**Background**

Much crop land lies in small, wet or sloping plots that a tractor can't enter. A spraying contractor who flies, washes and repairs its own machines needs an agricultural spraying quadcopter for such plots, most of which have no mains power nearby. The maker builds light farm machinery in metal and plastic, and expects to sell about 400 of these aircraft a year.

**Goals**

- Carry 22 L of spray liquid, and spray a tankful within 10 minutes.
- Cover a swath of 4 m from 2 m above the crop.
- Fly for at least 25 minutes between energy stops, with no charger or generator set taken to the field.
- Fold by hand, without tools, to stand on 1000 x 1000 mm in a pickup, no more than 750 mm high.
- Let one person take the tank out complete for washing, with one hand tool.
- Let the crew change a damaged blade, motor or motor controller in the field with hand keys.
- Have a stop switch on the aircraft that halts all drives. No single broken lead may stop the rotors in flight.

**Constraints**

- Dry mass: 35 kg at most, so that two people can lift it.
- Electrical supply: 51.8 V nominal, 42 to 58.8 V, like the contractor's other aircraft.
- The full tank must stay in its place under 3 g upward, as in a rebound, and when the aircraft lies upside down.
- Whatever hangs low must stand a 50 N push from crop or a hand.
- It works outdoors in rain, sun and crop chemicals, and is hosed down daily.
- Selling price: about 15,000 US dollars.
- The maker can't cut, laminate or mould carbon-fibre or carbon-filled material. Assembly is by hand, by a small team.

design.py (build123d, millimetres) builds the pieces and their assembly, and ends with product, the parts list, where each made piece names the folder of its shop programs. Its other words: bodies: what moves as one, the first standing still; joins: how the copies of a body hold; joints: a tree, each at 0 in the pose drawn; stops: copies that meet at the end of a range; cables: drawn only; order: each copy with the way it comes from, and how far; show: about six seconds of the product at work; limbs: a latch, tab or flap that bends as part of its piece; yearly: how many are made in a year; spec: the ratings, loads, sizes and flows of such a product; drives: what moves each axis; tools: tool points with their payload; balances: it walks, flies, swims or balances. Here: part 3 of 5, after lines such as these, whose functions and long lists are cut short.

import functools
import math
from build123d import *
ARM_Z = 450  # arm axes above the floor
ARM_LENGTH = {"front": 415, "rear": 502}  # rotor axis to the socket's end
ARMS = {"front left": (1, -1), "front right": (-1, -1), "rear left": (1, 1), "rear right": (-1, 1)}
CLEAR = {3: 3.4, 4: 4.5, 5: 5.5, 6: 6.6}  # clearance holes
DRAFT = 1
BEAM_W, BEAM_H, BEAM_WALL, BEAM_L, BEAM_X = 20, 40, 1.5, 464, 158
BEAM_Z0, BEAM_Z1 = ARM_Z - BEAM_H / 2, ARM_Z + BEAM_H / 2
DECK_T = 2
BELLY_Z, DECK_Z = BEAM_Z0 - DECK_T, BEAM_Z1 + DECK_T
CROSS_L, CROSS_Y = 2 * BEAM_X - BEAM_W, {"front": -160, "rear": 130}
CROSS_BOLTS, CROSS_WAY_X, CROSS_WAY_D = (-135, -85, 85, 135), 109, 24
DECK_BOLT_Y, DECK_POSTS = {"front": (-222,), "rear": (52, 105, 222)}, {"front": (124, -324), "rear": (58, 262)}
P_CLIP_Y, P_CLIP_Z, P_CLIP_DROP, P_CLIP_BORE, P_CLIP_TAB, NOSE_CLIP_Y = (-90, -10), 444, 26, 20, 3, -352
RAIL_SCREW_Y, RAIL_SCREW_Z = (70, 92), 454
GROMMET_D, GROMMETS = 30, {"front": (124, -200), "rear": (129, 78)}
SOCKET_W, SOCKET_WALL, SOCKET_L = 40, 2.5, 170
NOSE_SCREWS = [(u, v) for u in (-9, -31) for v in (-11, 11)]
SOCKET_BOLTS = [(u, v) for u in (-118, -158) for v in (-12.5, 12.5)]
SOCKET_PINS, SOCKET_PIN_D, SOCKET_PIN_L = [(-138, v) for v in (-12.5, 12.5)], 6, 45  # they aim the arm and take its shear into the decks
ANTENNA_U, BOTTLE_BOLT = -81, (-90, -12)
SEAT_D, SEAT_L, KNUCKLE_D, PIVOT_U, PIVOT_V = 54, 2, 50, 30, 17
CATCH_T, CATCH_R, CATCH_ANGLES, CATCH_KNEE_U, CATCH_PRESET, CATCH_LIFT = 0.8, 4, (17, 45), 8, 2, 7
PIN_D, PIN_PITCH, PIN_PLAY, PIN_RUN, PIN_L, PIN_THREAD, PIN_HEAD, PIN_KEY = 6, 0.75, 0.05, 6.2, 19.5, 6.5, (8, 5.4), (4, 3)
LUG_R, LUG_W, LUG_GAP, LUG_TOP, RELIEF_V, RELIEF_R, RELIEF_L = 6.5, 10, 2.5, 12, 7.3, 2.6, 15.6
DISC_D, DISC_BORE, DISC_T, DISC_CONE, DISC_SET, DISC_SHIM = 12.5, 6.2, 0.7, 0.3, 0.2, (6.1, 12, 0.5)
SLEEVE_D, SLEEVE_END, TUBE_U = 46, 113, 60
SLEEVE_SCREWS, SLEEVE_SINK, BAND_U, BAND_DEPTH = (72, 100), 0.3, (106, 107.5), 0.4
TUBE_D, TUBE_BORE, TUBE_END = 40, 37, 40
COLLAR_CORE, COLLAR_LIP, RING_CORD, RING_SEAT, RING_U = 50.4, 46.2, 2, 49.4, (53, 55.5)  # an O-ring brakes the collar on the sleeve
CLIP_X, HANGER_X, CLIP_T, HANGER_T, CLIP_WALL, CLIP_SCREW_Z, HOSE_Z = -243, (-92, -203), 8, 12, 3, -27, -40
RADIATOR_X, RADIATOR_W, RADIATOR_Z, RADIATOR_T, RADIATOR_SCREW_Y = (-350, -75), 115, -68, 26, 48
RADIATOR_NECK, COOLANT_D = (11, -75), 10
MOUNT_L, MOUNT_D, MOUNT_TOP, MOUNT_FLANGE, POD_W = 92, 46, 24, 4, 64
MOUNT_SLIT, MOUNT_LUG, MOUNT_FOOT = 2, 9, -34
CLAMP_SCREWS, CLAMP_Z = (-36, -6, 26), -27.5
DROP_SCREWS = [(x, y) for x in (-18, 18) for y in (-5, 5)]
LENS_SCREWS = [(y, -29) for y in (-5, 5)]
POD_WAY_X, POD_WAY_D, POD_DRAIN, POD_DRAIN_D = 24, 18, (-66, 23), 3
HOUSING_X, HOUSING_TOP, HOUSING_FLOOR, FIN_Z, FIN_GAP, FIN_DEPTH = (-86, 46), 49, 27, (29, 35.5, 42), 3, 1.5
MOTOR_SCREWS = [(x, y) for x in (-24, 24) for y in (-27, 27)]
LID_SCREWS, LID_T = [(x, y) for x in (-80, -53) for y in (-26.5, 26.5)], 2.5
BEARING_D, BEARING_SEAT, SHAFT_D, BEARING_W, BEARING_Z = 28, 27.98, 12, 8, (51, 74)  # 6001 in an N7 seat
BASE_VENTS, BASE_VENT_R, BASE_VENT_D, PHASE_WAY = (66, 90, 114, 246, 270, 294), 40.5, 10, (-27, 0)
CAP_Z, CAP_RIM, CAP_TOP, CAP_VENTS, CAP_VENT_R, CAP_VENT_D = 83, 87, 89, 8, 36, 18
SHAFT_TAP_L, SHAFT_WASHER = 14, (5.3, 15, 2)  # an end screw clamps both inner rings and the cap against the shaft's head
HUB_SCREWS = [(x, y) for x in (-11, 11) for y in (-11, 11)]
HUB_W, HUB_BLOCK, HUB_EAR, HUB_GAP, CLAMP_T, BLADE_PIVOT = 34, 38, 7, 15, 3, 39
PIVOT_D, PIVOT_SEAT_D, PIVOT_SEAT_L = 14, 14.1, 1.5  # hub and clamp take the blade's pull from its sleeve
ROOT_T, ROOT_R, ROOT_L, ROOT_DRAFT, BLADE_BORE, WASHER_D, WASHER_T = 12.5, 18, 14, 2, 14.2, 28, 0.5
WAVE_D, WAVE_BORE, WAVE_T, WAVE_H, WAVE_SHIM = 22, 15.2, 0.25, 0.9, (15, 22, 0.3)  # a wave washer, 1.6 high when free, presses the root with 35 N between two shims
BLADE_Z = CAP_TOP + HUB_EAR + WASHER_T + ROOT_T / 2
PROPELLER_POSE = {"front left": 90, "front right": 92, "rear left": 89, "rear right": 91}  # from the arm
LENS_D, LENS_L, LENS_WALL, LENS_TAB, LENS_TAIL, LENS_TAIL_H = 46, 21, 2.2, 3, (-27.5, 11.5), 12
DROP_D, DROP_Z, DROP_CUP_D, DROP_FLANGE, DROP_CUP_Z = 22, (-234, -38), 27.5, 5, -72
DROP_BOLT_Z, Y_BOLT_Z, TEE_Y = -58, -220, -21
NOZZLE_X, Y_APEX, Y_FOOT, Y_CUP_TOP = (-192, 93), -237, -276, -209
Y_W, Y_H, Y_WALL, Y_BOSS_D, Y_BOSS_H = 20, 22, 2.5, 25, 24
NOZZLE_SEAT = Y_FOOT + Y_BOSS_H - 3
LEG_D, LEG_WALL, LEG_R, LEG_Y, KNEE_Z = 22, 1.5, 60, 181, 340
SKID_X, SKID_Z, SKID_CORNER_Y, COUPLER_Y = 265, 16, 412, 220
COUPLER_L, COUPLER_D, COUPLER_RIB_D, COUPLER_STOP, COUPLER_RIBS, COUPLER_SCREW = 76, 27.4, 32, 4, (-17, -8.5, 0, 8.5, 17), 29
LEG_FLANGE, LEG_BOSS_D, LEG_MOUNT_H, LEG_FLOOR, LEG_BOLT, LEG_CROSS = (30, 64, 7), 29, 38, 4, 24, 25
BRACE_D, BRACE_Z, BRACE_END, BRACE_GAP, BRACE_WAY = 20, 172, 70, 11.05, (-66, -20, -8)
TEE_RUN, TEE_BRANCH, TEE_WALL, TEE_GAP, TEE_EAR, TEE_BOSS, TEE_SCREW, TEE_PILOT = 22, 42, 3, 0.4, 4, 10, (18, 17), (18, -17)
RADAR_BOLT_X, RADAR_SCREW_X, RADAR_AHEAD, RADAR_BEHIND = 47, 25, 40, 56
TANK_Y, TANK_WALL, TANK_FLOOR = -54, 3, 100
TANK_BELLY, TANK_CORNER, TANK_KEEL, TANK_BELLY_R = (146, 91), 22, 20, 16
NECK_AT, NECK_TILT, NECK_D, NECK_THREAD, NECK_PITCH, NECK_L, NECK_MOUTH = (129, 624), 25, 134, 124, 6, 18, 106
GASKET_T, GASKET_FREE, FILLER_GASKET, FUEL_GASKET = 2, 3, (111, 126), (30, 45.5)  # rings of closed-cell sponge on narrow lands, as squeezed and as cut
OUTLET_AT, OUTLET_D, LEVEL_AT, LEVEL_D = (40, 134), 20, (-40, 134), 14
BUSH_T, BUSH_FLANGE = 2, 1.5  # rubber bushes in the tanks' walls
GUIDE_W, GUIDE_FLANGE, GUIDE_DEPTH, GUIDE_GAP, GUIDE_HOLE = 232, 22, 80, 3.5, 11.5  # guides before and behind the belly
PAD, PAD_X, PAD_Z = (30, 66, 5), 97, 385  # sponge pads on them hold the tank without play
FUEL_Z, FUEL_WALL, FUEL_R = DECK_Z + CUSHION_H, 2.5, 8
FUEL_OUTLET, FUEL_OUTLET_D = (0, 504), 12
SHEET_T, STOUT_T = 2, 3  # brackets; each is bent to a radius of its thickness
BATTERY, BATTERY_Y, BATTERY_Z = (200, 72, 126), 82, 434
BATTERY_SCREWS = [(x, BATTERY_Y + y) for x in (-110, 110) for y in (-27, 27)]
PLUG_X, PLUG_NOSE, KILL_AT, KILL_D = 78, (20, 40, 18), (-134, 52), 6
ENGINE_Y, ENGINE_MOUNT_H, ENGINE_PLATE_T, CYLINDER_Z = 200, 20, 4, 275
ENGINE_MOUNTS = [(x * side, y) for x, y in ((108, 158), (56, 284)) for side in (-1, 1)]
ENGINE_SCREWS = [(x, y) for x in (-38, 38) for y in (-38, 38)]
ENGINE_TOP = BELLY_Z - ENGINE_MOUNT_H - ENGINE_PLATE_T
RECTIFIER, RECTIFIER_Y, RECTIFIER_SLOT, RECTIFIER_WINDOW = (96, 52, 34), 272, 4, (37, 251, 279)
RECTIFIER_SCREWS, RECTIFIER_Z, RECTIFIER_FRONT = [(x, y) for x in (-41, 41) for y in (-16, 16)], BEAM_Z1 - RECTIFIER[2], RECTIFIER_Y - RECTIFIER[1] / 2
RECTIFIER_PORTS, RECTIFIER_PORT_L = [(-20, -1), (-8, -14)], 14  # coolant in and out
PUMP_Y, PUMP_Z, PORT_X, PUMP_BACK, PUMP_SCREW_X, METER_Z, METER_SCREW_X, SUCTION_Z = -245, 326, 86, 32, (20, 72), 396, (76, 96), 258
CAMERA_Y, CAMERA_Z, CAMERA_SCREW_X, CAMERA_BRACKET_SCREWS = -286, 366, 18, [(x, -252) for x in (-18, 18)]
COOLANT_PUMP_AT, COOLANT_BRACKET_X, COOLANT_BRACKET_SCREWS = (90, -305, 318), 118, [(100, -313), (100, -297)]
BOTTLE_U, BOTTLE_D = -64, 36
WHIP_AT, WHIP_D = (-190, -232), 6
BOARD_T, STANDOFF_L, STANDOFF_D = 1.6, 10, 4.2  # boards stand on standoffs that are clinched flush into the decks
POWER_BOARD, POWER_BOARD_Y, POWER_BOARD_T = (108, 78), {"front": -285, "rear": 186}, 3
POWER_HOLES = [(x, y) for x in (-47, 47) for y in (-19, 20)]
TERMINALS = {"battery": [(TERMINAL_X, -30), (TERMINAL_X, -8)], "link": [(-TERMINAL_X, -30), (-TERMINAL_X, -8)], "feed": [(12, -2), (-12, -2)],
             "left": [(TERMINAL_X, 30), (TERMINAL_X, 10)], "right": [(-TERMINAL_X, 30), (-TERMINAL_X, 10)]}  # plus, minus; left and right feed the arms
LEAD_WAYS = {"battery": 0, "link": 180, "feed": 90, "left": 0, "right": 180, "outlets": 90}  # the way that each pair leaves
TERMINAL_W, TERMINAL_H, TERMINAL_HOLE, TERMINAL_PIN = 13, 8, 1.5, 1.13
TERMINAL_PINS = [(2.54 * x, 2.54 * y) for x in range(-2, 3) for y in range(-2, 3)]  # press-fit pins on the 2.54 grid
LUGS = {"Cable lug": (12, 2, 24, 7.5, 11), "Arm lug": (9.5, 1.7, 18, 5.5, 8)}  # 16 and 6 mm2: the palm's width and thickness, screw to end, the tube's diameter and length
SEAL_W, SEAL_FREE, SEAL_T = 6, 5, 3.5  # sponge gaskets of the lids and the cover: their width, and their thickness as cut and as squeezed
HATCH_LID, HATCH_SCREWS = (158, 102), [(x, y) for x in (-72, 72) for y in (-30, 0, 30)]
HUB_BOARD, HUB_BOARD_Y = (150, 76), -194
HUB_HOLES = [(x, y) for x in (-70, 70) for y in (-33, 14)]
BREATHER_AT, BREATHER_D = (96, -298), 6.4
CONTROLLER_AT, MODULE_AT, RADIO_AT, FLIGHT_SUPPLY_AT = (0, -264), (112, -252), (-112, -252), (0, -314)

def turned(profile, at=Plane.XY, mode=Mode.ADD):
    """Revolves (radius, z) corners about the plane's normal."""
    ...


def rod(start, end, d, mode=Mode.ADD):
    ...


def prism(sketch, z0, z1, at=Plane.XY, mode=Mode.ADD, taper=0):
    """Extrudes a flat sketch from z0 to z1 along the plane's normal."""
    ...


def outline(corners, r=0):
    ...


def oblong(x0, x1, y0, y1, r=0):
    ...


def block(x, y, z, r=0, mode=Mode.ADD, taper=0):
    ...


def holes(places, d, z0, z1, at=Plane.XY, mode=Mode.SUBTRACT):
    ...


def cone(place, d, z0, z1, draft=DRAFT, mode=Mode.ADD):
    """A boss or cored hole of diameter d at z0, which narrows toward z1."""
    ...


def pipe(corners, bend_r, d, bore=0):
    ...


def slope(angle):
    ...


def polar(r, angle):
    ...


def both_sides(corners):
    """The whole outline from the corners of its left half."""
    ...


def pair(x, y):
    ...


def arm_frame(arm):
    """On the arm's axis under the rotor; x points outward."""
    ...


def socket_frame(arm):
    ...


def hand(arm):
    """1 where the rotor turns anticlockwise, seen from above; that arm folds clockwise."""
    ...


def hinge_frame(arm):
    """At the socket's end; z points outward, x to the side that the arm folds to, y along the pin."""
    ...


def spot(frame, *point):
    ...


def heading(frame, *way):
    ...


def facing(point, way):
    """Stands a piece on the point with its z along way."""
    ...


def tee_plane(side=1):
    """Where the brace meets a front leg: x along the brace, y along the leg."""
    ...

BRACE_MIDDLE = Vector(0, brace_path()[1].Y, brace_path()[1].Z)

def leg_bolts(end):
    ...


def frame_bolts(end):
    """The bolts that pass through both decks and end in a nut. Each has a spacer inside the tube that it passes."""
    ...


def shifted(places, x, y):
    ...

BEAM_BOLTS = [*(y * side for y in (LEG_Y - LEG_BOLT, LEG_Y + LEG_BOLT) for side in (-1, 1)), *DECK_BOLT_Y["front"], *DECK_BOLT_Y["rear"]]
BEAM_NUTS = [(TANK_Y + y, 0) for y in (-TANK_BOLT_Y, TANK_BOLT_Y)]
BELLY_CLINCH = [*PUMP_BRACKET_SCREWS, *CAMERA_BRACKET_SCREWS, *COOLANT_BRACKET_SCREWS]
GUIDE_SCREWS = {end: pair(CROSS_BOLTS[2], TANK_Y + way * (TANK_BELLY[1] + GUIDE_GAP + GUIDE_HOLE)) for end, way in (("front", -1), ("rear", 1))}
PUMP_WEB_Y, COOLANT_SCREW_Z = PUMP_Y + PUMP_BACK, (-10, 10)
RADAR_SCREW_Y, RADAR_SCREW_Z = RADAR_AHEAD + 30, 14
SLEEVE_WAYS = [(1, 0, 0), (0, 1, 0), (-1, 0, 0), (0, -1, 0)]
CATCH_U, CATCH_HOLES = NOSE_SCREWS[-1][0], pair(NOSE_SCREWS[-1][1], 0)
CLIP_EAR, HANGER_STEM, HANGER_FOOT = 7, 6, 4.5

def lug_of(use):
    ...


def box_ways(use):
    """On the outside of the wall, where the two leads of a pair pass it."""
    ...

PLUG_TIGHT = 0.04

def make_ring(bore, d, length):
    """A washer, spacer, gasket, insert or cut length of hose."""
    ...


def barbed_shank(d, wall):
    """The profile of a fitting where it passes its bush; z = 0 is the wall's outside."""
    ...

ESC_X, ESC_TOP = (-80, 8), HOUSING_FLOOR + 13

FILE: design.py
# The supply sockets reach down through the pod's bush, plus on the +y side. One is a pin and one a sleeve, so that the poles can't be swapped; they are drawn alike
BULLETS, BULLET_D, BULLET_PIN, BULLET_Z, BULLET_L = [(POD_WAY_X, y) for y in (-3.8, 3.8)], 7, (5, 10), 21, 14
PHASE_PLUG, PHASE_MOUTH, PHASE_NOSE = (10, 20, 8), ESC_X[0] + 10, (6, 17, 5.6)
PHASE_Z = ESC_TOP + PHASE_PLUG[2] / 2


def make_motor_controller():
    (_, wide, high), (deep, nose_w, nose_h) = PHASE_PLUG, PHASE_NOSE
    with BuildPart() as controller:
        block(ESC_X, (-19, 19), (HOUSING_FLOOR, ESC_TOP), 2)
        block((0, POD_WAY_X + 9), (-10, 10), (HOUSING_FLOOR + 2, ESC_TOP), 2)
        holes(BULLETS, BULLET_D, BULLET_Z, ESC_TOP - 1, mode=Mode.ADD)
        holes(BULLETS, BULLET_PIN[0], BULLET_Z, BULLET_Z + BULLET_PIN[1])
        block((ESC_X[0], PHASE_MOUTH), (-wide / 2, wide / 2), (ESC_TOP, ESC_TOP + high))
        block((PHASE_MOUTH - deep, PHASE_MOUTH), (-nose_w / 2, nose_w / 2), (PHASE_Z - nose_h / 2, PHASE_Z + nose_h / 2), mode=Mode.SUBTRACT)
    return controller.part


def make_arm_plug():
    r, long = (BULLET_PIN[0] + PLUG_TIGHT) / 2, BULLET_PIN[1]
    with BuildPart() as plug:
        turned([(0, -BULLET_L), (BULLET_D / 2, -BULLET_L), (BULLET_D / 2, 0), (r, 0), (r, long - 1), (r - 1, long), (0, long)])
    return plug.part


def make_phase_plug():
    (long, wide, high), (deep, nose_w, nose_h) = PHASE_PLUG, PHASE_NOSE
    with BuildPart() as plug:
        block((0, long), (-wide / 2, wide / 2), (0.2 - high / 2, high / 2))
        block((-deep, 0), [side * (nose_w + PLUG_TIGHT) / 2 for side in (-1, 1)], [side * (nose_h + PLUG_TIGHT) / 2 for side in (-1, 1)])
    return plug.part


def make_lamp_module():
    with BuildPart() as module:
        turned([(0, -5), (TUBE_D / 2 - 0.1, -5), (TUBE_D / 2 - 0.1, 0), (LENS_D / 2 - LENS_WALL - 0.25, 0), (LENS_D / 2 - LENS_WALL - 0.25, 1.5), (0, 1.5)])
        for k in range(3):
            cone(polar(9, 120 * k), 7, 1.5, 5, 25)
    return module.part


# ---- Spray parts
def make_nozzle_body():
    """z = 0 is the shoulder; the hose goes in on top, and the anti-drip valve points to +x."""
    with BuildPart() as body:
        turned([(0, 16), (4.5, 16), (5, 10), (5, 0), (8.5, 0), (8.5, -24), (11, -26), (11, -38), (8, -40), (8, -64), (9.5, -64), (9.5, -78), (0, -78)])
        turned([(0, 0), (7, 0), (7, 14), (15, 14), (16, 16), (16, 27), (14, 29), (7, 29), (7, 41), (0, 41)], Plane((0, 0, -54), (0, 1, 0), (1, 0, 0)))
        holes([(0, 0)], NOZZLE_HOSE_D, 6, 16)
        holes([(0, 0)], 4, -78, 6)
    return body.part


def make_nozzle_cap():
    with BuildSketch() as wings:
        with Locations((0, -91)):
            Ellipse(21, 18)
        add(oblong(-25, 25, -91, -76), mode=Mode.INTERSECT)
    with BuildPart() as cap:
        turned([(0, -74), (11.5, -74), (14, -77), (15.5, -84), (15.5, -91), (9, -91), (8, -95), (0, -95)])
        holes([polar(16.4, angle) for angle in (45, 75, 105, 135, 225, 255, 285, 315)], 4, -91, -76)  # flutes
        prism(wings.sketch, -3, 3, Plane.XZ)
        turned([(0, -74), (9.5, -74), (9.5, -78), (2, -78), (2, -89), (0.5, -93), (0.5, -95), (0, -95)], mode=Mode.SUBTRACT)
    return cap.part


def push_in(ports, reach, d):
    """A push-in fitting; ports gives each way its hose."""
    with BuildPart() as fitting:
        Sphere(d / 2 - 0.3)
        for way in map(Vector, ports):
            rod((0, 0, 0), way * reach, d)
        Sphere(HOSE_D / 2 - 0.6, mode=Mode.SUBTRACT)
        for way, hose in ports.items():
            rod((0, 0, 0), Vector(way) * reach, hose - 2.5, Mode.SUBTRACT)
            rod(Vector(way) * (reach - 12), Vector(way) * reach, hose, Mode.SUBTRACT)
    return fitting.part


FITTING_REACH, FITTING_D, HOSE_D, NOZZLE_HOSE_D, RELEASE_L = 22, 16, 8, 6, 5
BAR_TEE_REACH, BAR_TEE_UP, BAR_TEE_LUG = 18, 11, 4


def make_elbow():
    return push_in({(1, 0, 0): HOSE_D, (0, 0, 1): HOSE_D}, FITTING_REACH, FITTING_D)


def make_suction_tee():
    return push_in({(1, 0, 0): HOSE_D, (-1, 0, 0): HOSE_D, (0, 1, 0): HOSE_D}, FITTING_REACH, FITTING_D)


def make_bar_tee():
    with BuildPart() as tee:
        add(push_in({(1, 0, 0): NOZZLE_HOSE_D, (-1, 0, 0): NOZZLE_HOSE_D, (0, 0, 1): HOSE_D}, BAR_TEE_REACH, 14))
        block((-5, 5), (BAR_TEE_LUG, -TEE_Y - DROP_CUP_D / 2 + 0.03), (-BAR_TEE_UP - 5, -5), 1)
        holes([(0, -BAR_TEE_UP)], CLEAR[3], -20, 0, Plane.XZ)
    return tee.part


def make_release_ring(hose=HOSE_D):
    return make_ring(hose, hose + 7, RELEASE_L)


PUMP_HEAD, PUMP_END, PUMP_PORT = 58, 112, 36


def make_pump():
    """The shaft lies along x and the foot faces +y; the inlet is below, the outlet above."""
    with BuildPart() as pump:
        turned([(0, 1.5), (23, 1.5), (25, 4), (25, PUMP_HEAD), (0, PUMP_HEAD)], Plane.YZ)
        prism(oblong(-27, 27, -27, 27, 8), PUMP_HEAD, PUMP_END - 8, Plane.YZ)
        turned([(0, PUMP_END - 8), (20, PUMP_END - 8), (17, PUMP_END), (0, PUMP_END)], Plane.YZ)
        holes([(y, z) for y in (-20, 20) for z in (-20, 20)], 6, PUMP_END - 8, PUMP_END - 5.5, Plane.YZ, Mode.ADD)
        block((10, 82), (18, PUMP_BACK), (-9, 9))
        holes([(PORT_X, 0)], 17, -PUMP_PORT, PUMP_PORT, mode=Mode.ADD)
        turned([(0, 0), (3, 0), (3, 12), (14, 12), (14, 50), (3, 50), (3, 62), (10, 62), (10, 76), (0, 76)], Plane.YZ, Mode.SUBTRACT)
        holes([(PORT_X, 0)], 6, -PUMP_PORT, PUMP_PORT)
        for side in (-1, 1):
            holes([(PORT_X, 0)], HOSE_D, side * PUMP_PORT, side * (PUMP_PORT - 12))
        holes([(x, 0) for x in PUMP_SCREW_X], 4, -PUMP_BACK, 10 - PUMP_BACK, Plane.XZ)
    return pump.part


def make_pump_rotor():
    with BuildPart() as rotor:
        turned([(0, 4.1), (2.97, 4.1), (2.97, 13), (13.5, 13), (13.5, 49), (2.97, 49), (2.97, 66), (0, 66)], Plane.YZ)
        holes([(1.2, 0)], 15, 65, 73, Plane.YZ, Mode.ADD)  # eccentric
    return rotor.part


METER_PORT, METER_SIDE = 22, 24


def make_flow_meter():
    """The inlet is below, the two outlets along x, the foot toward +y."""
    with BuildPart() as meter:
        block((-17, 17), (-17, PUMP_BACK), (-14, 14), 4)
        holes([(0, 0)], FITTING_D, -METER_PORT, 0, mode=Mode.ADD)
        holes([(0, 0)], FITTING_D, -METER_SIDE, METER_SIDE, Plane.YZ, Mode.ADD)
        holes([(0, 0)], 6, -METER_SIDE, METER_SIDE, Plane.YZ)
        holes([(0, 0)], 6, -METER_PORT, 0)
        holes([(0, 0)], HOSE_D, -METER_PORT, 10 - METER_PORT)
        for side in (-1, 1):
            holes([(0, 0)], HOSE_D, side * METER_SIDE, side * 12, Plane.YZ)
        holes([(x - PORT_X, 0) for x in METER_SCREW_X], 4, -PUMP_BACK, 10 - PUMP_BACK, Plane.XZ)
    return meter.part


OUTLET_OUT, OUTLET_UP, OUTLET_IN, PICKUP_IN = 14, 26, 36, 16


def make_tank_outlet():
    """z points out of the wall; the stem reaches in and takes the dip hose, and the suction hose leaves toward +y."""
    with BuildPart() as outlet:
        turned([(0, -OUTLET_IN), (7.5, -OUTLET_IN), *barbed_shank(OUTLET_D, TANK_WALL), (13, BUSH_FLANGE), (13, 5), (8.5, 5), (8.5, OUTLET_OUT + 8), (0, OUTLET_OUT + 8)])
        rod((0, 0, OUTLET_OUT), (0, OUTLET_UP, OUTLET_OUT), FITTING_D, Mode.ADD)
        holes([(0, 0)], HOSE_D, -OUTLET_IN, OUTLET_OUT + 4.5)
        rod((0, 0, OUTLET_OUT), (0, OUTLET_UP, OUTLET_OUT), HOSE_D, Mode.SUBTRACT)
    return outlet.part


def make_level_switch():
    with BuildPart() as switch:
        turned([(0, -48), (4.5, -48), *barbed_shank(LEVEL_D, TANK_WALL), (10, BUSH_FLANGE), (10, 5), (5, 6), (5, 14), (0, 14)])
    return switch.part


def make_fuel_pickup():
    with BuildPart() as pickup:
        turned([(0, -PICKUP_IN), (3.5, -PICKUP_IN), *barbed_shank(FUEL_OUTLET_D, FUEL_WALL), (9, BUSH_FLANGE), (9, 4), (4, 4), (4, 20), (0, 20)])
        holes([(0, 15)], 5, 0, 14, Plane.XZ, Mode.ADD)
    return pickup.part


def make_strainer():
    r = NECK_MOUTH / 2
    with BuildPart() as basket:
        turned([(0, -62), (r - 14, -62), (r - 0.5, 0), (r + 1.5, 0), (r + 1.5, GASKET_T - 0.5), (r - 1.5, GASKET_T - 0.5), (r - 15, -61), (0, -61)])
    return basket.part


GENERATOR_D, GENERATOR_Z, CRANK_D, HEAD_X = 124, (124, 186), 15, 134
STUB_D, STUB_X, STUB_L, BRANCH_Z, BRANCH_L = COOLANT_D + 1, 100, 56, 46, 16
BRANCHES = {"in": ((STUB_X, 0, CYLINDER_Z - BRANCH_Z), (0.6, -0.8, 0)), "out": ((-STUB_X, 0, CYLINDER_Z + BRANCH_Z), (0.8, 0.6, 0))}
SILENCER_AT, PLUG_FROM, PLUG_TO = (104, 78), (126, 24), (152, 62)


def make_engine():
    with BuildPart() as engine:
        block((-46, 46), (-46, 46), (ENGINE_TOP - 12, ENGINE_TOP), 9)
        turned([(0, 190), (22, 190), (26, 212), (44, 222), (50, 240), (50, 312), (42, 330), (30, 345), (36, ENGINE_TOP - 12), (0, ENGINE_TOP - 12)])
        holes([(0, 0)], 24, GENERATOR_Z[1] - 14, 191, mode=Mode.ADD)
        holes([(0, 0)], GENERATOR_D - 14, GENERATOR_Z[0] + 12, GENERATOR_Z[1] - 12, mode=Mode.ADD)  # stator
        for side in (-1, 1):
            barrel = Plane((0, 0, CYLINDER_Z), (0, 1, 0), (side, 0, 0))
            prism(oblong(-36, 36, -36, 36, 9), 40, 58, barrel)
            turned([(0, 58), (30, 58), (30, 66), (34, 68), (34, 88), (32, 89), (32, 93), (34, 94), (34, 114), (0, 114)], barrel)
            prism(oblong(-35, 35, -35, 35, 12), 114, HEAD_X - 6, barrel)
            turned([(0, HEAD_X - 6), (22, HEAD_X - 6), (17, HEAD_X), (0, HEAD_X)], barrel)
            holes([(u, v) for u in (-25, 25) for v in (-25, 25)], 9, HEAD_X - 6, HEAD_X - 1, barrel, Mode.ADD)
            holes([(side * STUB_X, 0)], STUB_D, CYLINDER_Z - STUB_L, CYLINDER_Z + STUB_L, mode=Mode.ADD)  # coolant goes in below and out on top
            rod((side * 82, 20, CYLINDER_Z + 14), (side * 82, 42, CYLINDER_Z + 14), 26)  # exhaust port
            block((side * 46, side * 84), (-58, -30), (318, 352), 4)  # ignition coil
            rod((side * 30, -20, 325), (side * 56, -42, 325), 12)
            rod((side * PLUG_FROM[0] - side * 6, PLUG_FROM[1] - 9, CYLINDER_Z), (side * (PLUG_FROM[0] + 13), PLUG_FROM[1] + 19, CYLINDER_Z), 12)
        for at, way in BRANCHES.values():
            rod(at, Vector(at) + Vector(way) * BRANCH_L, STUB_D)
        block((-22, 22), (44, 84), (CYLINDER_Z - 42, CYLINDER_Z + 2), 4)  # carburettor
        turned([(0, 84), (25, 84), (27, 87), (27, 108), (22, 114), (0, 114)], Plane((0, 0, CYLINDER_Z - 20), (1, 0, 0), (0, 1, 0)))  # air filter
        holes([(0, 0)], CRANK_D, GENERATOR_Z[0], 340)
        holes([(0, 0)], 76, CYLINDER_Z - 24, CYLINDER_Z + 24)
        for side in (-1, 1):
            holes([(0, CYLINDER_Z)], 44, side * 30, side * 112, Plane.YZ)
        holes(ENGINE_SCREWS, 6, ENGINE_TOP - 12, ENGINE_TOP)
    return engine.part


def make_generator_rotor():
    r, (z0, z1), shaft = GENERATOR_D / 2, GENERATOR_Z, CRANK_D / 2 - 0.03
    with BuildPart() as rotor:
        turned([(0, z0), (r - 8, z0), (r, z0 + 8), (r, z1), (r - 6.4, z1), (r - 6.4, z0 + 9), (shaft, z0 + 9), (shaft, 339), (0, 339)])
        holes([(0, 0)], 70, CYLINDER_Z - 23.9, CYLINDER_Z + 23.9, mode=Mode.ADD)  # crank webs
        holes([(0, 0)], 72, CYLINDER_Z - 13, CYLINDER_Z + 13)
        holes([(18, 0)], 16, CYLINDER_Z - 14, CYLINDER_Z + 14, mode=Mode.ADD)  # crank pin
        holes([polar(34, 60 * k) for k in range(6)], 18, z0, z0 + 9)
    return rotor.part


def make_silencer(side):
    x, y = side * SILENCER_AT[0], SILENCER_AT[1]
    with BuildPart() as silencer:
        turned([(0, 292), (17, 292), (23, 298), (23, 366), (17, 372), (0, 372)], Plane((x, y, 0), (1, 0, 0), (0, 0, 1)))
        pipe([(side * 82, 42, CYLINDER_Z + 14), (side * 82, 56, CYLINDER_Z + 14), (x, y, 312)], 12, 20)
        rod((x, y, 336), (x + side * 16, y + 104, 342), 14)
        rod((x, y, 336), (x + side * 16, y + 104, 342), 12, Mode.SUBTRACT)
        holes([(x, y)], 44, 300, 364)
    return silencer.part


def make_plug_cap():
    with BuildPart() as cap:
        turned([(0, 0), (9, 0), (11, 4), (11, 24), (8, 28), (0, 28)])
    return cap.part


def make_radiator():
    (x0, x1), half, z0 = RADIATOR_X, RADIATOR_W / 2, RADIATOR_Z - RADIATOR_T
    with BuildPart() as radiator:
        block((x0, x1), (-half, half), (z0, RADIATOR_Z), 6)
        for k in range(-5, 6):
            block((x0 + 24, x1 - 26), (k * 7.6 - 2.2, k * 7.6 + 2.2), (z0, RADIATOR_Z), mode=Mode.SUBTRACT)  # air ways between the tubes
        holes(pair(*RADIATOR_NECK), STUB_D, x0 - 18, x0, Plane.YZ, Mode.ADD)
        holes([(x, y) for x in HANGER_X for y in (-RADIATOR_SCREW_Y, RADIATOR_SCREW_Y)], 3, RADIATOR_Z - 8, RADIATOR_Z)
    return radiator.part


BOTTLE_Z, BOTTLE_V = (-108, 58), SOCKET_W / 2 + BOTTLE_D / 2 + 3


def make_coolant_bottle():
    """Drawn beside the socket, on its -y side."""
    r, (z0, z1) = BOTTLE_D / 2, BOTTLE_Z
    with BuildPart() as bottle:
        turned([(0, z0 - 14), (STUB_D / 2, z0 - 14), (STUB_D / 2, z0), (r - 3, z0), (r, z0 + 4), (r, z1 - 26), (r - 6, z1 - 14), (r - 6, z1 + 8), (r - 8, z1 + 8), (r - 8, z1 - 14), (r - 2, z1 - 27),
                (r - 2, z0 + 5), (0, z0 + 3)], Plane((BOTTLE_U, -BOTTLE_V, 0), (1, 0, 0), (0, 0, 1)))
        block((BOTTLE_BOLT[0] - 7, BOTTLE_U + 8), (-SOCKET_W / 2 - 4, -SOCKET_W / 2), (-19, 14))
        block((BOTTLE_U - 4, BOTTLE_U + 8), (-SOCKET_W / 2 - 4, 6 - SOCKET_W / 2), (SOCKET_W / 2, SOCKET_W / 2 + 3))  # lip against turning
        block((BOTTLE_U - 4, BOTTLE_U + 8), (-SOCKET_W / 2 - 4, -SOCKET_W / 2), (0, SOCKET_W / 2))
        holes([BOTTLE_BOLT], CLEAR[4], 0, SOCKET_W, Plane.XZ)
    return bottle.part


def make_bottle_cap():
    r = BOTTLE_D / 2
    with BuildPart() as cap:
        turned([(r - 6, 0), (r, 0), (r, 12), (r - 4, 16), (0, 16), (0, 8), (r - 6, 8)])
    return cap.part


COOLANT_PUMP_BACK = COOLANT_BRACKET_X - STOUT_T - COOLANT_PUMP_AT[0]


def make_coolant_pump():
    back = COOLANT_PUMP_BACK
    with BuildPart() as pump:
        turned([(0, -42), (STUB_D / 2, -42), (STUB_D / 2, -28), (19, -26), (21, -22), (21, -6), (18, -4), (18, back), (0, back)], Plane.YZ)
        holes([(-15, 0)], STUB_D, 0, 34, mode=Mode.ADD)
        holes([(0, z) for z in COOLANT_SCREW_Z], 4, back - 10, back, Plane.YZ)
    return pump.part


# ---- Supply and avionics
BATTERY_TOP = BATTERY_Z + BATTERY[2]


def plug_nose(tight=0):
    x, y = (PLUG_NOSE[0] + tight) / 2, (PLUG_NOSE[1] + tight) / 2
    return oblong(-x, x, -y, y, 3)


def make_battery():
    length, width, _ = BATTERY
    with BuildPart() as battery:
        block((-length / 2, length / 2), (BATTERY_Y - width / 2, BATTERY_Y + width / 2), (BATTERY_Z, BATTERY_TOP), 8)
        chamfer(battery.faces().sort_by(Axis.Z)[-1].edges(), 4)
        for x, y in BATTERY_SCREWS:
            block((math.copysign(length / 2 - 6, x), x + math.copysign(6, x)), (y - 6, y + 6), (DECK_Z, DECK_Z + 5), 2)
        holes(BATTERY_SCREWS, CLEAR[4], DECK_Z, DECK_Z + 5)
        prism(Pos(PLUG_X, BATTERY_Y) * plug_nose(), BATTERY_TOP - PLUG_NOSE[2], BATTERY_TOP, mode=Mode.SUBTRACT)
    return battery.part


def make_battery_plug():
    with BuildPart() as plug:
        prism(plug_nose(PLUG_TIGHT), -PLUG_NOSE[2], 0)
        block((-12, 22), (-22, 22), (0, 14), 4)
    return plug.part


def make_terminal():
    with BuildPart() as terminal:
        block((-TERMINAL_W / 2, TERMINAL_W / 2), (-TERMINAL_W / 2, TERMINAL_W / 2), (0, TERMINAL_H), 0.5)
        with Locations((0, 0, -(POWER_BOARD_T + 1) / 2)), Locations(*TERMINAL_PINS):
            Box(TERMINAL_PIN, TERMINAL_PIN, POWER_BOARD_T + 1)  # their corners bite into the holes' copper
        holes([(0, 0)], 5, 1, TERMINAL_H)
    return terminal.part


def make_lug(piece):
    wide, thick, reach, tube, barrel = LUGS[piece]
    with BuildPart() as lug:
        holes([(0, 0)], wide, 0, thick, mode=Mode.ADD)
        prism(outline(both_sides([(wide / 2, 0), (wide / 2, -wide / 2), (tube / 2 - 1, barrel - reach - 1)])), 0, thick, Plane.XY.rotated((0, 0, 90)))
        holes([(0, tube / 2)], tube, reach - barrel, reach, Plane.YZ, Mode.ADD)
        holes([(0, 0)], 5.3, 0, thick)
    return lug.part


def make_kill_switch():
    with BuildPart() as switch:
        block((-6.5, 6.5), (-6, 6), (-DECK_T - 14, -DECK_T))
        holes([(0, 0)], KILL_D, -DECK_T, 7, mode=Mode.ADD)
        rod((0, 0, 6), (1.2, 0, 18), 3)
    return switch.part


def make_rectifier():
    length, width, high = RECTIFIER
    with BuildPart() as unit:
        block((-length / 2, length / 2), (-width / 2, width / 2), (0, high), 3)
        holes(RECTIFIER_PORTS, STUB_D, -RECTIFIER_PORT_L, 0, mode=Mode.ADD)  # its base is a cold plate
        holes(RECTIFIER_SCREWS, 4, high - 10, high)
    return unit.part


def avionics_case(length, width, high, sockets):
    with BuildPart() as case:
        block((-length / 2, length / 2), (-width / 2, width / 2), (0, high), 4)
        chamfer(case.faces().sort_by(Axis.Z)[-1].edges(), 1.5)
        for side in (-1, 1):
            for y in sockets:
                block((side * (length / 2 - 4), side * length / 2), (y - 4.5, y + 4.5), (5, 10), mode=Mode.SUBTRACT)
    return case.part


def make_flight_controller():
    return avionics_case(72, 54, 18, (-16, 0, 16))


def make_power_module():
    return avionics_case(54, 40, 16, (0,))


def make_flight_supply():
    return avionics_case(44, 30, 14, (0,))


def make_radio():
    with BuildPart() as radio:
        add(avionics_case(56, 44, 22, (-10, 10)))
        holes([(0, 0)], 30, 15, 22)
        holes([(0, 0)], 11, 15, 22, mode=Mode.ADD)
        with Locations((0, 0, 21)), PolarLocations(10, 5):
            Box(11, 2, 2)  # fan guard
    return radio.part


def make_satellite_antenna():
    with BuildPart() as antenna:
        turned([(0, -8), (5, -8), (5, 0), (14, 0), (14, 8), (11, 14), (11, 57), (9, 59), (0, 59)])
    return antenna.part


def make_whip_antenna():
    with BuildPart() as antenna:
        turned([(0, -8), (WHIP_D / 2, -8), (WHIP_D / 2, 0), (5, 0), (5, 14), (3.5, 17), (3.5, 28), (5, 31), (4.5, 88), (3, 93), (0, 93)])
    return antenna.part


CAMERA_DEPTH, NIGHT_LAMP_X = 34, 36


def make_camera():
    """The back lies on z = 0."""
    with BuildPart() as camera:
        prism(outline([(-57, -8), (-43, -22), (43, -22), (57, -8), (57, 10), (45, 22), (-45, 22), (-57, 10)], 5), 0, CAMERA_DEPTH)
        holes([(0, 0)], 24, CAMERA_DEPTH, CAMERA_DEPTH + 3, mode=Mode.ADD)
        holes([(0, 0)], 14, CAMERA_DEPTH + 1, CAMERA_DEPTH + 3)
        holes(pair(NIGHT_LAMP_X, 0), 20, CAMERA_DEPTH - 2, CAMERA_DEPTH)
        holes(pair(CAMERA_SCREW_X, 0), 4, 0, 10)
    return camera.part


def make_night_lamp():
    with BuildPart() as lamp:
        turned([(0, 0), (10, 0), (10, 2), (6, 3.5), (0, 4)])
    return lamp.part


def make_radar(width, length, high):
    """The back lies on z = 0."""
    with BuildPart() as radar:
        block((-width / 2, width / 2), (-length / 2, length / 2), (0, high), 5)
        chamfer(radar.faces().sort_by(Axis.Z)[-1].edges(), 2.5)
        holes(pair(RADAR_SCREW_X, 0), 4, 0, 10)
    return radar.part


# ---- Where each copy goes, what carries it, and in which order it is fitted
PLACES, BODIES, JOINS, ORDER = {}, {"frame": []}, [], []
open_steps = [ORDER]
UP, DOWN = (0, 0, 1), (0, 0, -1)
LOCKED, PATCHED = ", thread lock", ", nylon patch"

SCREWS = {
    "Button screw M3x6" + LOCKED: ("ISO7380", 3, 6), "Button screw M4x10" + PATCHED: ("ISO7380", 4, 10), "Cap screw M4x50" + PATCHED: ("ISO4762", 4, 50),
    "Cap screw M4x55" + PATCHED: ("ISO4762", 4, 55), "Blade bolt M5x25" + LOCKED: ("ISO7380", 5, 25), "Button screw M6x8" + LOCKED: ("ISO7380", 6, 8),
    "Cap screw M3x10" + PATCHED: ("ISO4762", 3, 10), "Cap screw M3x20": ("ISO4762", 3, 20), "Cap screw M3x35": ("ISO4762", 3, 35),
    "Cap screw M4x16" + LOCKED: ("ISO4762", 4, 16), "Cap screw M4x30" + LOCKED: ("ISO4762", 4, 30), "Cap screw M4x35" + LOCKED: ("ISO4762", 4, 35),
    "Cap screw M6x12" + LOCKED: ("ISO4762", 6, 12), "Sleeve screw M3x8" + LOCKED: ("ISO10642", 3, 8), "Tapping screw 3.5x9.5": ("TAPPING", 3.5, 9.5),
    "Terminal screw M5x8" + LOCKED: ("ISO7380", 5, 8), "Tapping screw 3.5x13": ("TAPPING", 3.5, 13), "Button screw M6x10" + LOCKED: ("ISO7380", 6, 10),
    "Button screw M4x6" + LOCKED: ("ISO7380", 4, 6), "Shaft screw M5x12" + LOCKED: ("ISO7380", 5, 12),
}
M3X6, M4X10, M4X50, M4X55, M5X25, M6X8, M3X10, M3X20, M3X35, M4X16, M4X30, M4X35, M6X12, M3X8, TAPPING, M5X8, LONG_TAPPING, M6X10, M4X6, M5X12 = SCREWS


def place(piece, at, body):
    PLACES.setdefault(piece, []).append(at)
    copy = f"{piece}-{len(PLACES[piece])}"
    BODIES.setdefault(body, []).append(copy)
    return copy


def fit(piece, places=Location(), body="frame", way=UP, travel=30, join=None):
    """Places copies, each of which comes from way, in its own coordinates. join: (the copy that holds them, how)."""
    copies, steps = [], {}
    for at in places if isinstance(places, list) else [places]:
        copies.append(place(piece, at, body))
        steps.setdefault(heading(at, *way), []).append(copies[-1])
    open_steps[-1].extend({"put": put, "from": source, "travel": travel} for source, put in steps.items())
    JOINS.extend([copy, *join] for copy in copies if join)
    return copies if isinstance(places, list) else copies[0]


def fit_unit(parts, way, travel):
    """Places the parts (piece, place, body) of one bought unit, which go in together."""
    copies = [place(*part) for part in parts]
    open_steps[-1].append({"put": copies, "from": way, "travel": travel})
    return copies


def screw(piece, points, way=UP, frame=Location(), body="frame"):
    """Screws whose heads bear at the points and look toward way."""
    return fit(piece, [frame * facing(point, way) for point in points], body, travel=SCREWS[piece][2] + 2)


def bring_in(*path):
    """The last step's copies come by several straight moves, listed from their place outward."""
    open_steps[-1][-1] = {"put": open_steps[-1][-1]["put"], "path": [list(move) for move in path]}


def nut(size, points, way=DOWN, frame=Location(), body="frame"):
    return fit(f"Lock nut M{size}", [frame * facing(point, way) for point in points], body, travel=16)


def at_height(places, z):
    return [(x, y, z) for x, y in places]


def standing(places, z, way=UP):
    return [facing(point, way) for point in at_height(places, z)]


def start_group():
    open_steps.append([])


def fit_group(name, way, travel):
    steps = open_steps.pop()
    open_steps[-1].extend([{"group": name, "steps": steps}, {"put": ["@" + name], "from": way, "travel": travel}])


POWER_Z = BEAM_Z0 + STANDOFF_L + POWER_BOARD_T


def lug_frames(end, use):
    return [Pos(x, POWER_BOARD_Y[end] + y, POWER_Z + TERMINAL_H) * Rot(0, 0, LEAD_WAYS[use]) for x, y in TERMINALS[use]]


def box_frame(end):
    return Pos(0, POWER_BOARD_Y[end], BEAM_Z0)


def fit_power_board(end, belly):
    y = POWER_BOARD_Y[end]
    places = shifted(POWER_HOLES, 0, y)
    fit("Standoff", standing(places, BELLY_Z), way=DOWN, travel=15, join=(belly, "press"))
    fit("Power box", box_frame(end), join=(belly, "glue"))  # bedded in silicone
    start_group()
    plate = fit("Power board", Pos(0, y, POWER_Z - POWER_BOARD_T))
    fit("Terminal", [Pos(x, y + dy, POWER_Z) for both in TERMINALS.values() for x, dy in both], join=(plate, "press"))
    fit_group(f"{end} power board", UP, 30)
    screw(M3X6, at_height(places, POWER_Z))


def seal_ways(piece, end, use, poles=slice(None)):
    fit(piece, [box_frame(end) * Location(way) for way in box_ways(use)[poles]], travel=6)


def connect(end, use):
    """Each lug is passed through the wall and screwed down; then its grommet is pushed home."""
    lug, places = lug_of(use), lug_frames(end, use)
    fit(lug, places)
    screw(M5X8, [spot(at, 0, 0, LUGS[lug][1]) for at in places])
    seal_ways("Main grommet" if lug == "Cable lug" else "Lead grommet", end, use)


def wire_power_boxes():
    """The frame is still open from above: the link pair is threaded from box to box, and the battery pair gets its plug only at the end."""
    for end, uses in (("front", ("feed", "left", "right")), ("rear", ("link", "battery", "left", "right"))):
        for use in uses:
            connect(end, use)
    for use in ("battery", "link"):
        seal_ways("Blanking plug", "front", use)
    seal_ways("Lead grommet", "front", "outlets")
    seal_ways("Blanking plug", "rear", "outlets", slice(1))
    seal_ways("Lead grommet", "rear", "outlets", slice(1, 2))


def close_power_box(end):
    start_group()
    lid = fit("Power box lid", Pos(0, POWER_BOARD_Y[end], DECK_Z))
    fit("Lid gasket", Pos(0, POWER_BOARD_Y[end], DECK_Z - SEAL_FREE), way=DOWN, join=(lid, "glue"))
    fit_group(f"{end} lid", UP, 20)
    screw(M4X6, at_height(shifted(HATCH_SCREWS, 0, POWER_BOARD_Y[end]), DECK_Z + DECK_T))
    return lid


def fit_crush_spacers(piece, tube, places, wall):
    fit(piece, [tube * Pos(*at, wall - BEAM_H / 2) for at in places], travel=BEAM_H + 5)


def guide_frame(end):
    """The web's outer face looks at the tank."""
    way = -1 if end == "front" else 1
    return Location(Plane((0, TANK_Y + way * (TANK_BELLY[1] + GUIDE_GAP), BELLY_Z), (-way, 0, 0), DOWN))


def fit_tank_guide(end):
    start_group()
    guide = fit("Tank guide", guide_frame(end))
    fit("Guide pad", [guide_frame(end) * Location(Plane.XZ) * Pos(x, z, 0) for x, z in pair(PAD_X, BELLY_Z - PAD_Z)], join=(guide, "glue"))
    fit_group(f"{end} guide", DOWN, 30)


def fit_frame():
    bellies = {"front": fit("Front belly deck", Pos(0, 0, BELLY_Z))}
    fit("Clinch nut", standing(BELLY_CLINCH, BEAM_Z0), join=(bellies["front"], "press"))
    fit("Grommet", standing(pair(*GROMMETS["front"]), BEAM_Z0))
    fit("Whip antenna", standing([WHIP_AT], BELLY_Z, DOWN))
    fit("Panel nut", standing([WHIP_AT], BEAM_Z0))
    for x in (-BEAM_X, BEAM_X):
        beam, side = fit("Side beam", Pos(x, 0, ARM_Z)), math.copysign(1, x)
        fit("Beam nut", [facing((x - side * BEAM_W / 2, y, ARM_Z + z), (-side, 0, 0)) for y, z in BEAM_NUTS], join=(beam, "crimp"))
        fit_crush_spacers("Beam spacer", Pos(x, 0, ARM_Z), [(0, y) for y in BEAM_BOLTS], BEAM_WALL)
    bellies["rear"] = fit("Rear belly deck", Pos(0, 0, BELLY_Z), way=DOWN)
    fit("Clinch nut", standing(GUIDE_SCREWS["rear"], BEAM_Z0), join=(bellies["rear"], "press"))
    fit("Grommet", standing(pair(*GROMMETS["rear"]), BEAM_Z0))
    for end, belly in bellies.items():
        fit_power_board(end, belly)
        start_group()
        member = fit("Cross member", Pos(0, CROSS_Y[end], ARM_Z))
        fit_crush_spacers("Beam spacer", Pos(0, CROSS_Y[end], ARM_Z), [(x, 0) for x in CROSS_BOLTS], BEAM_WALL)
        if end == "rear":
            fit("Frame bush", [facing((x, CROSS_Y[end] - BEAM_W / 2, ARM_Z), (0, -1, 0)) for x in (-CROSS_WAY_X, CROSS_WAY_X)], join=(member, "press"))
        fit_group(f"{end} cross member", UP, 50)
    fit("Engine mount", standing(ENGINE_MOUNTS, BELLY_Z, DOWN))
    screw(M6X8, at_height(ENGINE_MOUNTS, BEAM_Z0))
    sockets = {}
    for arm in ARMS:
        sockets[arm] = fit("Arm socket", socket_frame(arm), travel=50)
        fit_crush_spacers("Socket spacer", socket_frame(arm), SOCKET_BOLTS, SOCKET_WALL)
    posts = [at for post in DECK_POSTS.values() for at in pair(*post)]
    fit("Deck spacer", standing(posts, BEAM_Z0))
    screw(M4X10, at_height(posts, BELLY_Z), DOWN)
    wire_power_boxes()

    start_group()
    deck = fit("Front top deck", Pos(0, 0, BEAM_Z1))
    fit("Clinch nut", standing(shifted(HATCH_SCREWS, 0, POWER_BOARD_Y["front"]), BEAM_Z1, DOWN), join=(deck, "press"))
    fit("Breather", standing([BREATHER_AT], DECK_Z))
    fit("Standoff", standing(shifted(HUB_HOLES, 0, HUB_BOARD_Y), BEAM_Z1), way=DOWN, travel=15, join=(deck, "press"))
    fit_group("front deck", UP, 40)
    start_group()
    rear = fit("Rear top deck", Pos(0, 0, BEAM_Z1))
    fit("Clinch nut", standing([*BATTERY_SCREWS, *shifted(HATCH_SCREWS, 0, POWER_BOARD_Y["rear"])], BEAM_Z1, DOWN), join=(rear, "press"))
    fit("Grommet", standing([GROMMETS["rear"]], DECK_Z))
    fit("Kill switch", Pos(*KILL_AT, DECK_Z), way=DOWN)
    fit("Panel nut", standing([KILL_AT], DECK_Z))
    fit_group("rear deck", UP, 40)

    for arm, socket in sockets.items():
        end = arm.split()[0]
        pins = fit("Socket pin", [socket_frame(arm) * Pos(*at, 0) for at in SOCKET_PINS], travel=SOCKET_PIN_L + 5)
        JOINS.extend([pin, holder, "press"] for pin in pins for holder in (socket, bellies[end], deck if end == "front" else rear))
    screw(M4X10, at_height(posts, DECK_Z))
    for end in bellies:
        fit_tank_guide(end)
        plain = [at for at in frame_bolts(end) if at not in GUIDE_SCREWS[end]]
        screw(M4X50, at_height(plain, DECK_Z))
        nut(4, at_height(plain, BELLY_Z))
        fit("Leg mount", [Pos(x, y, BELLY_Z) * Rot(0, 180, 0) for x, y in pair(BEAM_X, -LEG_Y if end == "front" else LEG_Y)])
        screw(M4X50, at_height(leg_bolts(end), DECK_Z))
    screw(M4X55, at_height(GUIDE_SCREWS["front"], DECK_Z))
    nut(4, at_height(GUIDE_SCREWS["front"], BELLY_Z - SHEET_T))
    screw(M4X6, at_height(GUIDE_SCREWS["rear"], BELLY_Z - SHEET_T), DOWN)
    fit("Rectifier", Pos(0, RECTIFIER_Y, RECTIFIER_Z), way=(0, 1, 0), travel=RECTIFIER[1] + 10)
    connect("rear", "feed")
    screw(M4X10, at_height(shifted(RECTIFIER_SCREWS, 0, RECTIFIER_Y), DECK_Z))
    lid, _ = (close_power_box(end) for end in bellies)
    for piece, at in zip(("Right lead seal", "Left lead seal"), pair(*GROMMETS["front"])):
        fit(piece, Pos(*at, DECK_Z))
    fit("Hub board", Pos(0, HUB_BOARD_Y, DECK_Z + STANDOFF_L))
    screw(M3X6, at_height(shifted(HUB_HOLES, 0, HUB_BOARD_Y), DECK_Z + STANDOFF_L + BOARD_T))
    for piece, at in (("Flight controller", CONTROLLER_AT), ("Flight supply", FLIGHT_SUPPLY_AT)):
        fit(piece, Pos(*at, DECK_Z + DECK_T), join=(lid, "glue"))  # on foam tape, which isn't drawn
    for piece, at in (("Power module", MODULE_AT), ("Radio", RADIO_AT)):
        fit(piece, Pos(*at, DECK_Z), join=(deck, "glue"))  # on heat-conducting tape: the deck cools them
    for side in (-1, 1):
        x = side * (BEAM_X + BEAM_W / 2)
        fit("Cable clip", [Location(Plane((x, y, P_CLIP_Z), (0, side, 0), (side, 0, 0))) for y in P_CLIP_Y], way=(0, -1, 0))
        screw(TAPPING, [*((x + side * P_CLIP_TAB, y, P_CLIP_Z) for y in P_CLIP_Y), *((x, y, RAIL_SCREW_Z) for y in RAIL_SCREW_Y)], (side, 0, 0))
    fit("Cable clip", Pos(0, NOSE_CLIP_Y, BELLY_Z - P_CLIP_TAB) * Rot(0, 0, 180), way=DOWN)
    screw(TAPPING, [(0, NOSE_CLIP_Y, BELLY_Z - P_CLIP_TAB)], DOWN)


RADAR_Z = BRACE_MIDDLE.Z - BRACE_D / 2 - 1 - SHEET_T


def fit_landing_gear():
    for side in (1, -1):
        half_turn = Rot(0, 0, 90 - 90 * side)
        start_group()
        fit("Skid tube", half_turn * Pos(SKID_X, 0, SKID_Z))
        for end, leg in ((-1, "Leg left"), (1, "Leg right")):
            fit("Skid coupler", half_turn * Location(Plane((SKID_X, end * COUPLER_Y, SKID_Z), UP, (0, end, 0))), travel=45)
            fit(leg, half_turn * Rot(0, 0, 90 + 90 * end), way=(0, -1, 0), travel=45)
            screw(TAPPING, [(SKID_X, end * (COUPLER_Y + dy), SKID_Z + COUPLER_D / 2) for dy in (-COUPLER_SCREW, COUPLER_SCREW)], frame=half_turn)
        fit_group(f"skid {side}", DOWN, 45)
        reach = LEG_BOSS_D / 2
        screw(M4X35, [(BEAM_X + reach, y, BELLY_Z - LEG_CROSS) for y in (-LEG_Y, LEG_Y)], (1, 0, 0), half_turn)
        nut(4, [(BEAM_X - reach, y, BELLY_Z - LEG_CROSS) for y in (-LEG_Y, LEG_Y)], (-1, 0, 0), half_turn)

    start_group()
    brace = fit("Cross brace")
    fit("Sealed nut", standing(pair(RADAR_BOLT_X, BRACE_MIDDLE.Y), BRACE_MIDDLE.Z - BRACE_D / 2, DOWN), join=(brace, "crimp"))
    start_group()
    radar = Pos(0, BRACE_MIDDLE.Y - RADAR_AHEAD, RADAR_Z)
    fit("Radar bracket", radar)
    fit("Obstacle radar", radar * Location(Plane.XZ) * Pos(0, RADAR_SCREW_Z, 0))
    screw(M4X10, [(x, SHEET_T, z) for x, z in pair(RADAR_SCREW_X, RADAR_SCREW_Z)], (0, 1, 0), radar)
    fit("Terrain radar", radar * Pos(0, RADAR_SCREW_Y, 0) * Rot(0, 180, 0))
    screw(M4X10, at_height(pair(RADAR_SCREW_X, RADAR_SCREW_Y), SHEET_T), frame=radar)
    fit_group("radars", DOWN, 50)
    screw(M4X10, at_height(pair(RADAR_BOLT_X, RADAR_AHEAD), 0), DOWN, radar)
    fit_group("brace", (0, -1, 0), 90)
    for side in (1, -1):
        tee = Location(tee_plane(side)) * Rot(90 + 90 * side, 0, 0)
        halves = fit("Brace tee half", [tee, tee * Rot(180, 0, 0)], travel=20)
        for half in (tee, tee * Rot(180, 0, 0)):
            screw(LONG_TAPPING, [(*TEE_SCREW, TEE_EAR)], frame=half)
        JOINS.extend([half, tube, "clamp"] for half in halves for tube in ("Cross brace-1", "Leg left-1" if side > 0 else "Leg right-2"))


def fit_motor(arm):
    at, rotor = arm_frame(arm), f"{arm} rotor"
    spin = at * Rot(0, 0, PROPELLER_POSE[arm])
    start_group()
    base = fit("Motor base", at, arm)
    fit("Phase bush", at * facing((*PHASE_WAY, HOUSING_TOP), DOWN), arm, join=(base, "press"))
    for z, way in zip(BEARING_Z, (DOWN, UP)):
        outer, _ = fit_unit([("Bearing outer ring", at * Pos(0, 0, z), arm), ("Bearing inner ring", at * Pos(0, 0, z), rotor)], way, 15)
        JOINS.append([outer, base, "press"])
        if way == DOWN:
            fit("Bearing spacer", at * Pos(0, 0, z + BEARING_W), rotor)
    core, _ = fit_unit([("Stator core", at, arm), ("Stator winding", at, arm)], UP, 30)
    JOINS.append([core, base, "glue"])  # retaining compound
    start_group()
    cap = fit("Rotor cap", spin, rotor)
    fit("Motor shaft", spin, rotor, travel=52, join=(cap, "press"))
    fit("Magnet ring", spin, rotor, DOWN, join=(cap, "press"))  # with retaining compound
    fit_group(f"{arm} bell", UP, 40)
    seat = BEARING_Z[0] - SHAFT_WASHER[2]
    fit("Shaft washer", spin * Pos(0, 0, seat), rotor, DOWN, 8)
    screw(M5X12, [(0, 0, seat)], DOWN, spin, rotor)
    fit_group(f"{arm} motor", UP, 20)


def fit_spray_bar(arm):
    at = arm_frame(arm)
    socket = fit("Drop socket", at * Pos(0, 0, MOUNT_FOOT) * Rot(180, 0, 0), arm)
    screw(M3X10, at_height(DROP_SCREWS, MOUNT_FOOT - DROP_FLANGE), DOWN, at, arm)
    tube = fit("Drop tube", at, arm, DOWN, 45, (socket, "glue"))
    cup = DROP_CUP_D / 2 - 0.07
    screw(M3X35, [(0, -cup, DROP_BOLT_Z)], (0, -1, 0), at, arm)
    nut(3, [(0, cup, DROP_BOLT_Z)], (0, 1, 0), at, arm)
    start_group()
    fit("Y bar", at, arm, join=(tube, "glue"))
    for x in NOZZLE_X:
        seat = at * Pos(x, 0, NOZZLE_SEAT)
        fit_unit([("Nozzle body", seat, arm), ("Nozzle cap", seat, arm)], DOWN, 45)
        fit("Nozzle nut", at * Pos(x, 0, Y_FOOT + Y_BOSS_H), arm)
    fit_group(f"{arm} bar", DOWN, 35)
    tee = at * Pos(0, TEE_Y, Y_BOLT_Z + BAR_TEE_UP)
    rings = [("Bar tee ring" if way == UP else "Bar tee small ring", tee * facing(Vector(way) * BAR_TEE_REACH, way), arm) for way in ((1, 0, 0), (-1, 0, 0), UP)]
    fit_unit([("Bar tee", tee, arm), *rings], heading(at, 0, -1, 0), 20)
    screw(M3X35, [(0, TEE_Y + BAR_TEE_LUG, Y_BOLT_Z)], (0, -1, 0), at, arm)
    nut(3, [(0, cup, Y_BOLT_Z)], (0, 1, 0), at, arm)


def catch_frame(arm):
    return socket_frame(arm) * Location(Plane((CATCH_U, 0, -SOCKET_W / 2), (0, 1, 0), DOWN))


def fit_arm(arm):
    end, at, socket, hinge = arm.split()[0], arm_frame(arm), socket_frame(arm), hinge_frame(arm)
    outward = heading(at, 1, 0, 0)
    fit("Hinge nose", hinge, travel=50)
    screw(M4X10, at_height(NOSE_SCREWS, SOCKET_W / 2), UP, socket)
    fit("Collar catch", catch_frame(arm))
    bring_in((0, 0, -20), Vector(outward) * 500)
    screw(M4X10, [(u, v, -SOCKET_W / 2 - CATCH_T * (u == CATCH_U)) for u, v in NOSE_SCREWS], DOWN, socket)
    bring_in((0, 0, -35), Vector(outward) * 500)
    start_group()
    tube = fit(f"{end.title()} arm tube", socket * Location(Plane.YZ), arm)
    fit("Tube liner", hinge, arm, DOWN, 60, (tube, "glue"))
    fit("Hinge sleeve", hinge, arm, DOWN, 60, (tube, "glue"))
    for way in SLEEVE_WAYS:
        screw(M3X8, [Vector(way) * (SLEEVE_D / 2 - SLEEVE_SINK) + Vector(0, 0, u) for u in SLEEVE_SCREWS], way, hinge, arm)
    fit_group(f"{arm} tube", outward, 25)
    pivot, seat = hinge * Location(Plane((PIVOT_V, 0, PIVOT_U), (1, 0, 0), (0, 1, 0))), LUG_W / 2 + DISC_SHIM[2]
    fit("Hinge washer", pivot * Pos(0, 0, -LUG_W / 2 - LUG_GAP), way=(1, 0, 0), travel=20)
    start_group()
    fit("Hinge shim", pivot * Pos(0, 0, LUG_W / 2))
    for k in range(2):
        fit("Hinge spring", pivot * Pos(0, 0, seat + k * DISC_T))
    fit_group(f"{arm} spring pack", heading(pivot, 1, 0, 0), 20)
    fit("Hinge pin", pivot * Pos(0, 0, seat + 2 * DISC_T + DISC_CONE - DISC_SET), travel=PIN_L + 7)
    start_group()
    fit("Lock collar", hinge, f"{arm} collar")
    fit("Collar ring", hinge * Pos(0, 0, sum(RING_U) / 2), f"{arm} collar")
    fit_group(f"{arm} collar", outward, ARM_LENGTH[end] + TUBE_END + 10)
    clip, width, places = ("Radiator hanger", HANGER_T, sorted(HANGER_X)) if end == "front" else ("Hose clip", CLIP_T, [CLIP_X])
    for x in places:
        fit(clip, at * Location(Plane.YZ.offset(x - width / 2)), arm, travel=TUBE_END + 20 - x, join=(tube, "clamp"))
        ear = CLIP_EAR - (width / 2 - 2.75) * slope(DRAFT)
        screw(M3X20, [(x, -ear, CLIP_SCREW_Z)], (0, -1, 0), at, arm)
        nut(3, [(x, ear, CLIP_SCREW_Z)], (0, 1, 0), at, arm)
    if end == "front":
        fit("Radiator", at, arm, DOWN)
        screw(M3X10, [(x, y, RADIATOR_Z + HANGER_FOOT) for x in HANGER_X for y in (-RADIATOR_SCREW_Y, RADIATOR_SCREW_Y)], UP, at, arm)
    mount = fit("Motor mount", at, arm, (1, 0, 0), 100, (tube, "clamp"))
    screw(M4X16, [(x, MOUNT_LUG, CLAMP_Z) for x in CLAMP_SCREWS], (0, 1, 0), at, arm)
    start_group()  # the arm's leads are drawn up out of the tube, and plugged in from below
    housing = fit("Controller housing", at, arm)
    fit("Pod bush", at * Pos(POD_WAY_X, 0, HOUSING_FLOOR), arm, join=(housing, "press"))
    controller = fit("Motor controller", at, arm, join=(housing, "glue"))  # heat-conducting adhesive
    fit("Arm plug", [at * Pos(*bullet, BULLET_Z) for bullet in BULLETS], arm, DOWN, 20, (controller, "press"))
    fit_group(f"{arm} pod", UP, 30)
    fit_motor(arm)
    screw(M4X35, at_height(MOTOR_SCREWS, MOUNT_TOP - MOUNT_FLANGE), DOWN, at, arm)
    fit("Phase plug", at * Pos(PHASE_MOUTH, 0, PHASE_Z), arm, join=(controller, "press"))
    bring_in(Vector(outward) * (PHASE_NOSE[0] + 0.5), (0, 0, 60))
    fit("Controller lid", at * Pos(0, 0, HOUSING_TOP), arm, (-1, 0, 0), 60)
    screw(M3X10, at_height(LID_SCREWS, HOUSING_TOP + LID_T), UP, at, arm)
    lamp = at * Location(Plane.YZ.offset(MOUNT_L / 2))
    fit("Lamp module", lamp, arm, join=(mount, "glue"))
    fit("Green lens" if end == "front" else "Red lens", lamp, arm)
    screw(M3X10, at_height(LENS_SCREWS, LENS_TAB), UP, lamp, arm)
    fit_spray_bar(arm)


def blade_frame(arm, k):
    return arm_frame(arm) * Rot(0, 0, PROPELLER_POSE[arm] + 180 * (k - 1)) * Pos(BLADE_PIVOT, 0, BLADE_Z)


def fit_propeller(arm):
    spin, rotor = arm_frame(arm) * Rot(0, 0, PROPELLER_POSE[arm]), f"{arm} rotor"
    fit("Blade hub", spin * Pos(0, 0, CAP_TOP), rotor)
    for k in (1, 2):
        pivot = blade_frame(arm, k)
        fit("Blade sleeve", pivot * Pos(0, 0, -ROOT_T / 2 - WASHER_T - PIVOT_SEAT_L), rotor)
        fit("Blade washer", pivot * Pos(0, 0, -ROOT_T / 2 - WASHER_T), rotor)
        fit("Propeller blade CCW" if hand(arm) > 0 else "Propeller blade CW", pivot, f"{arm} blade {k}")
        fit("Blade washer", pivot * Pos(0, 0, ROOT_T / 2), rotor)
        seat = ROOT_T / 2 + WASHER_T + WAVE_SHIM[2]
        for piece, z in (("Blade shim", seat - WAVE_SHIM[2]), ("Blade spring", seat), ("Blade shim", seat + WAVE_H)):
            fit(piece, pivot * Pos(0, 0, z), rotor)
    top = CAP_TOP + HUB_EAR + HUB_GAP
    fit("Blade clamp", spin * Pos(0, 0, top), rotor)
    screw(M4X30, at_height(HUB_SCREWS, top + CLAMP_T), UP, spin, rotor)
    screw(M5X25, at_height(pair(BLADE_PIVOT, 0), top + CLAMP_T), UP, spin, rotor)
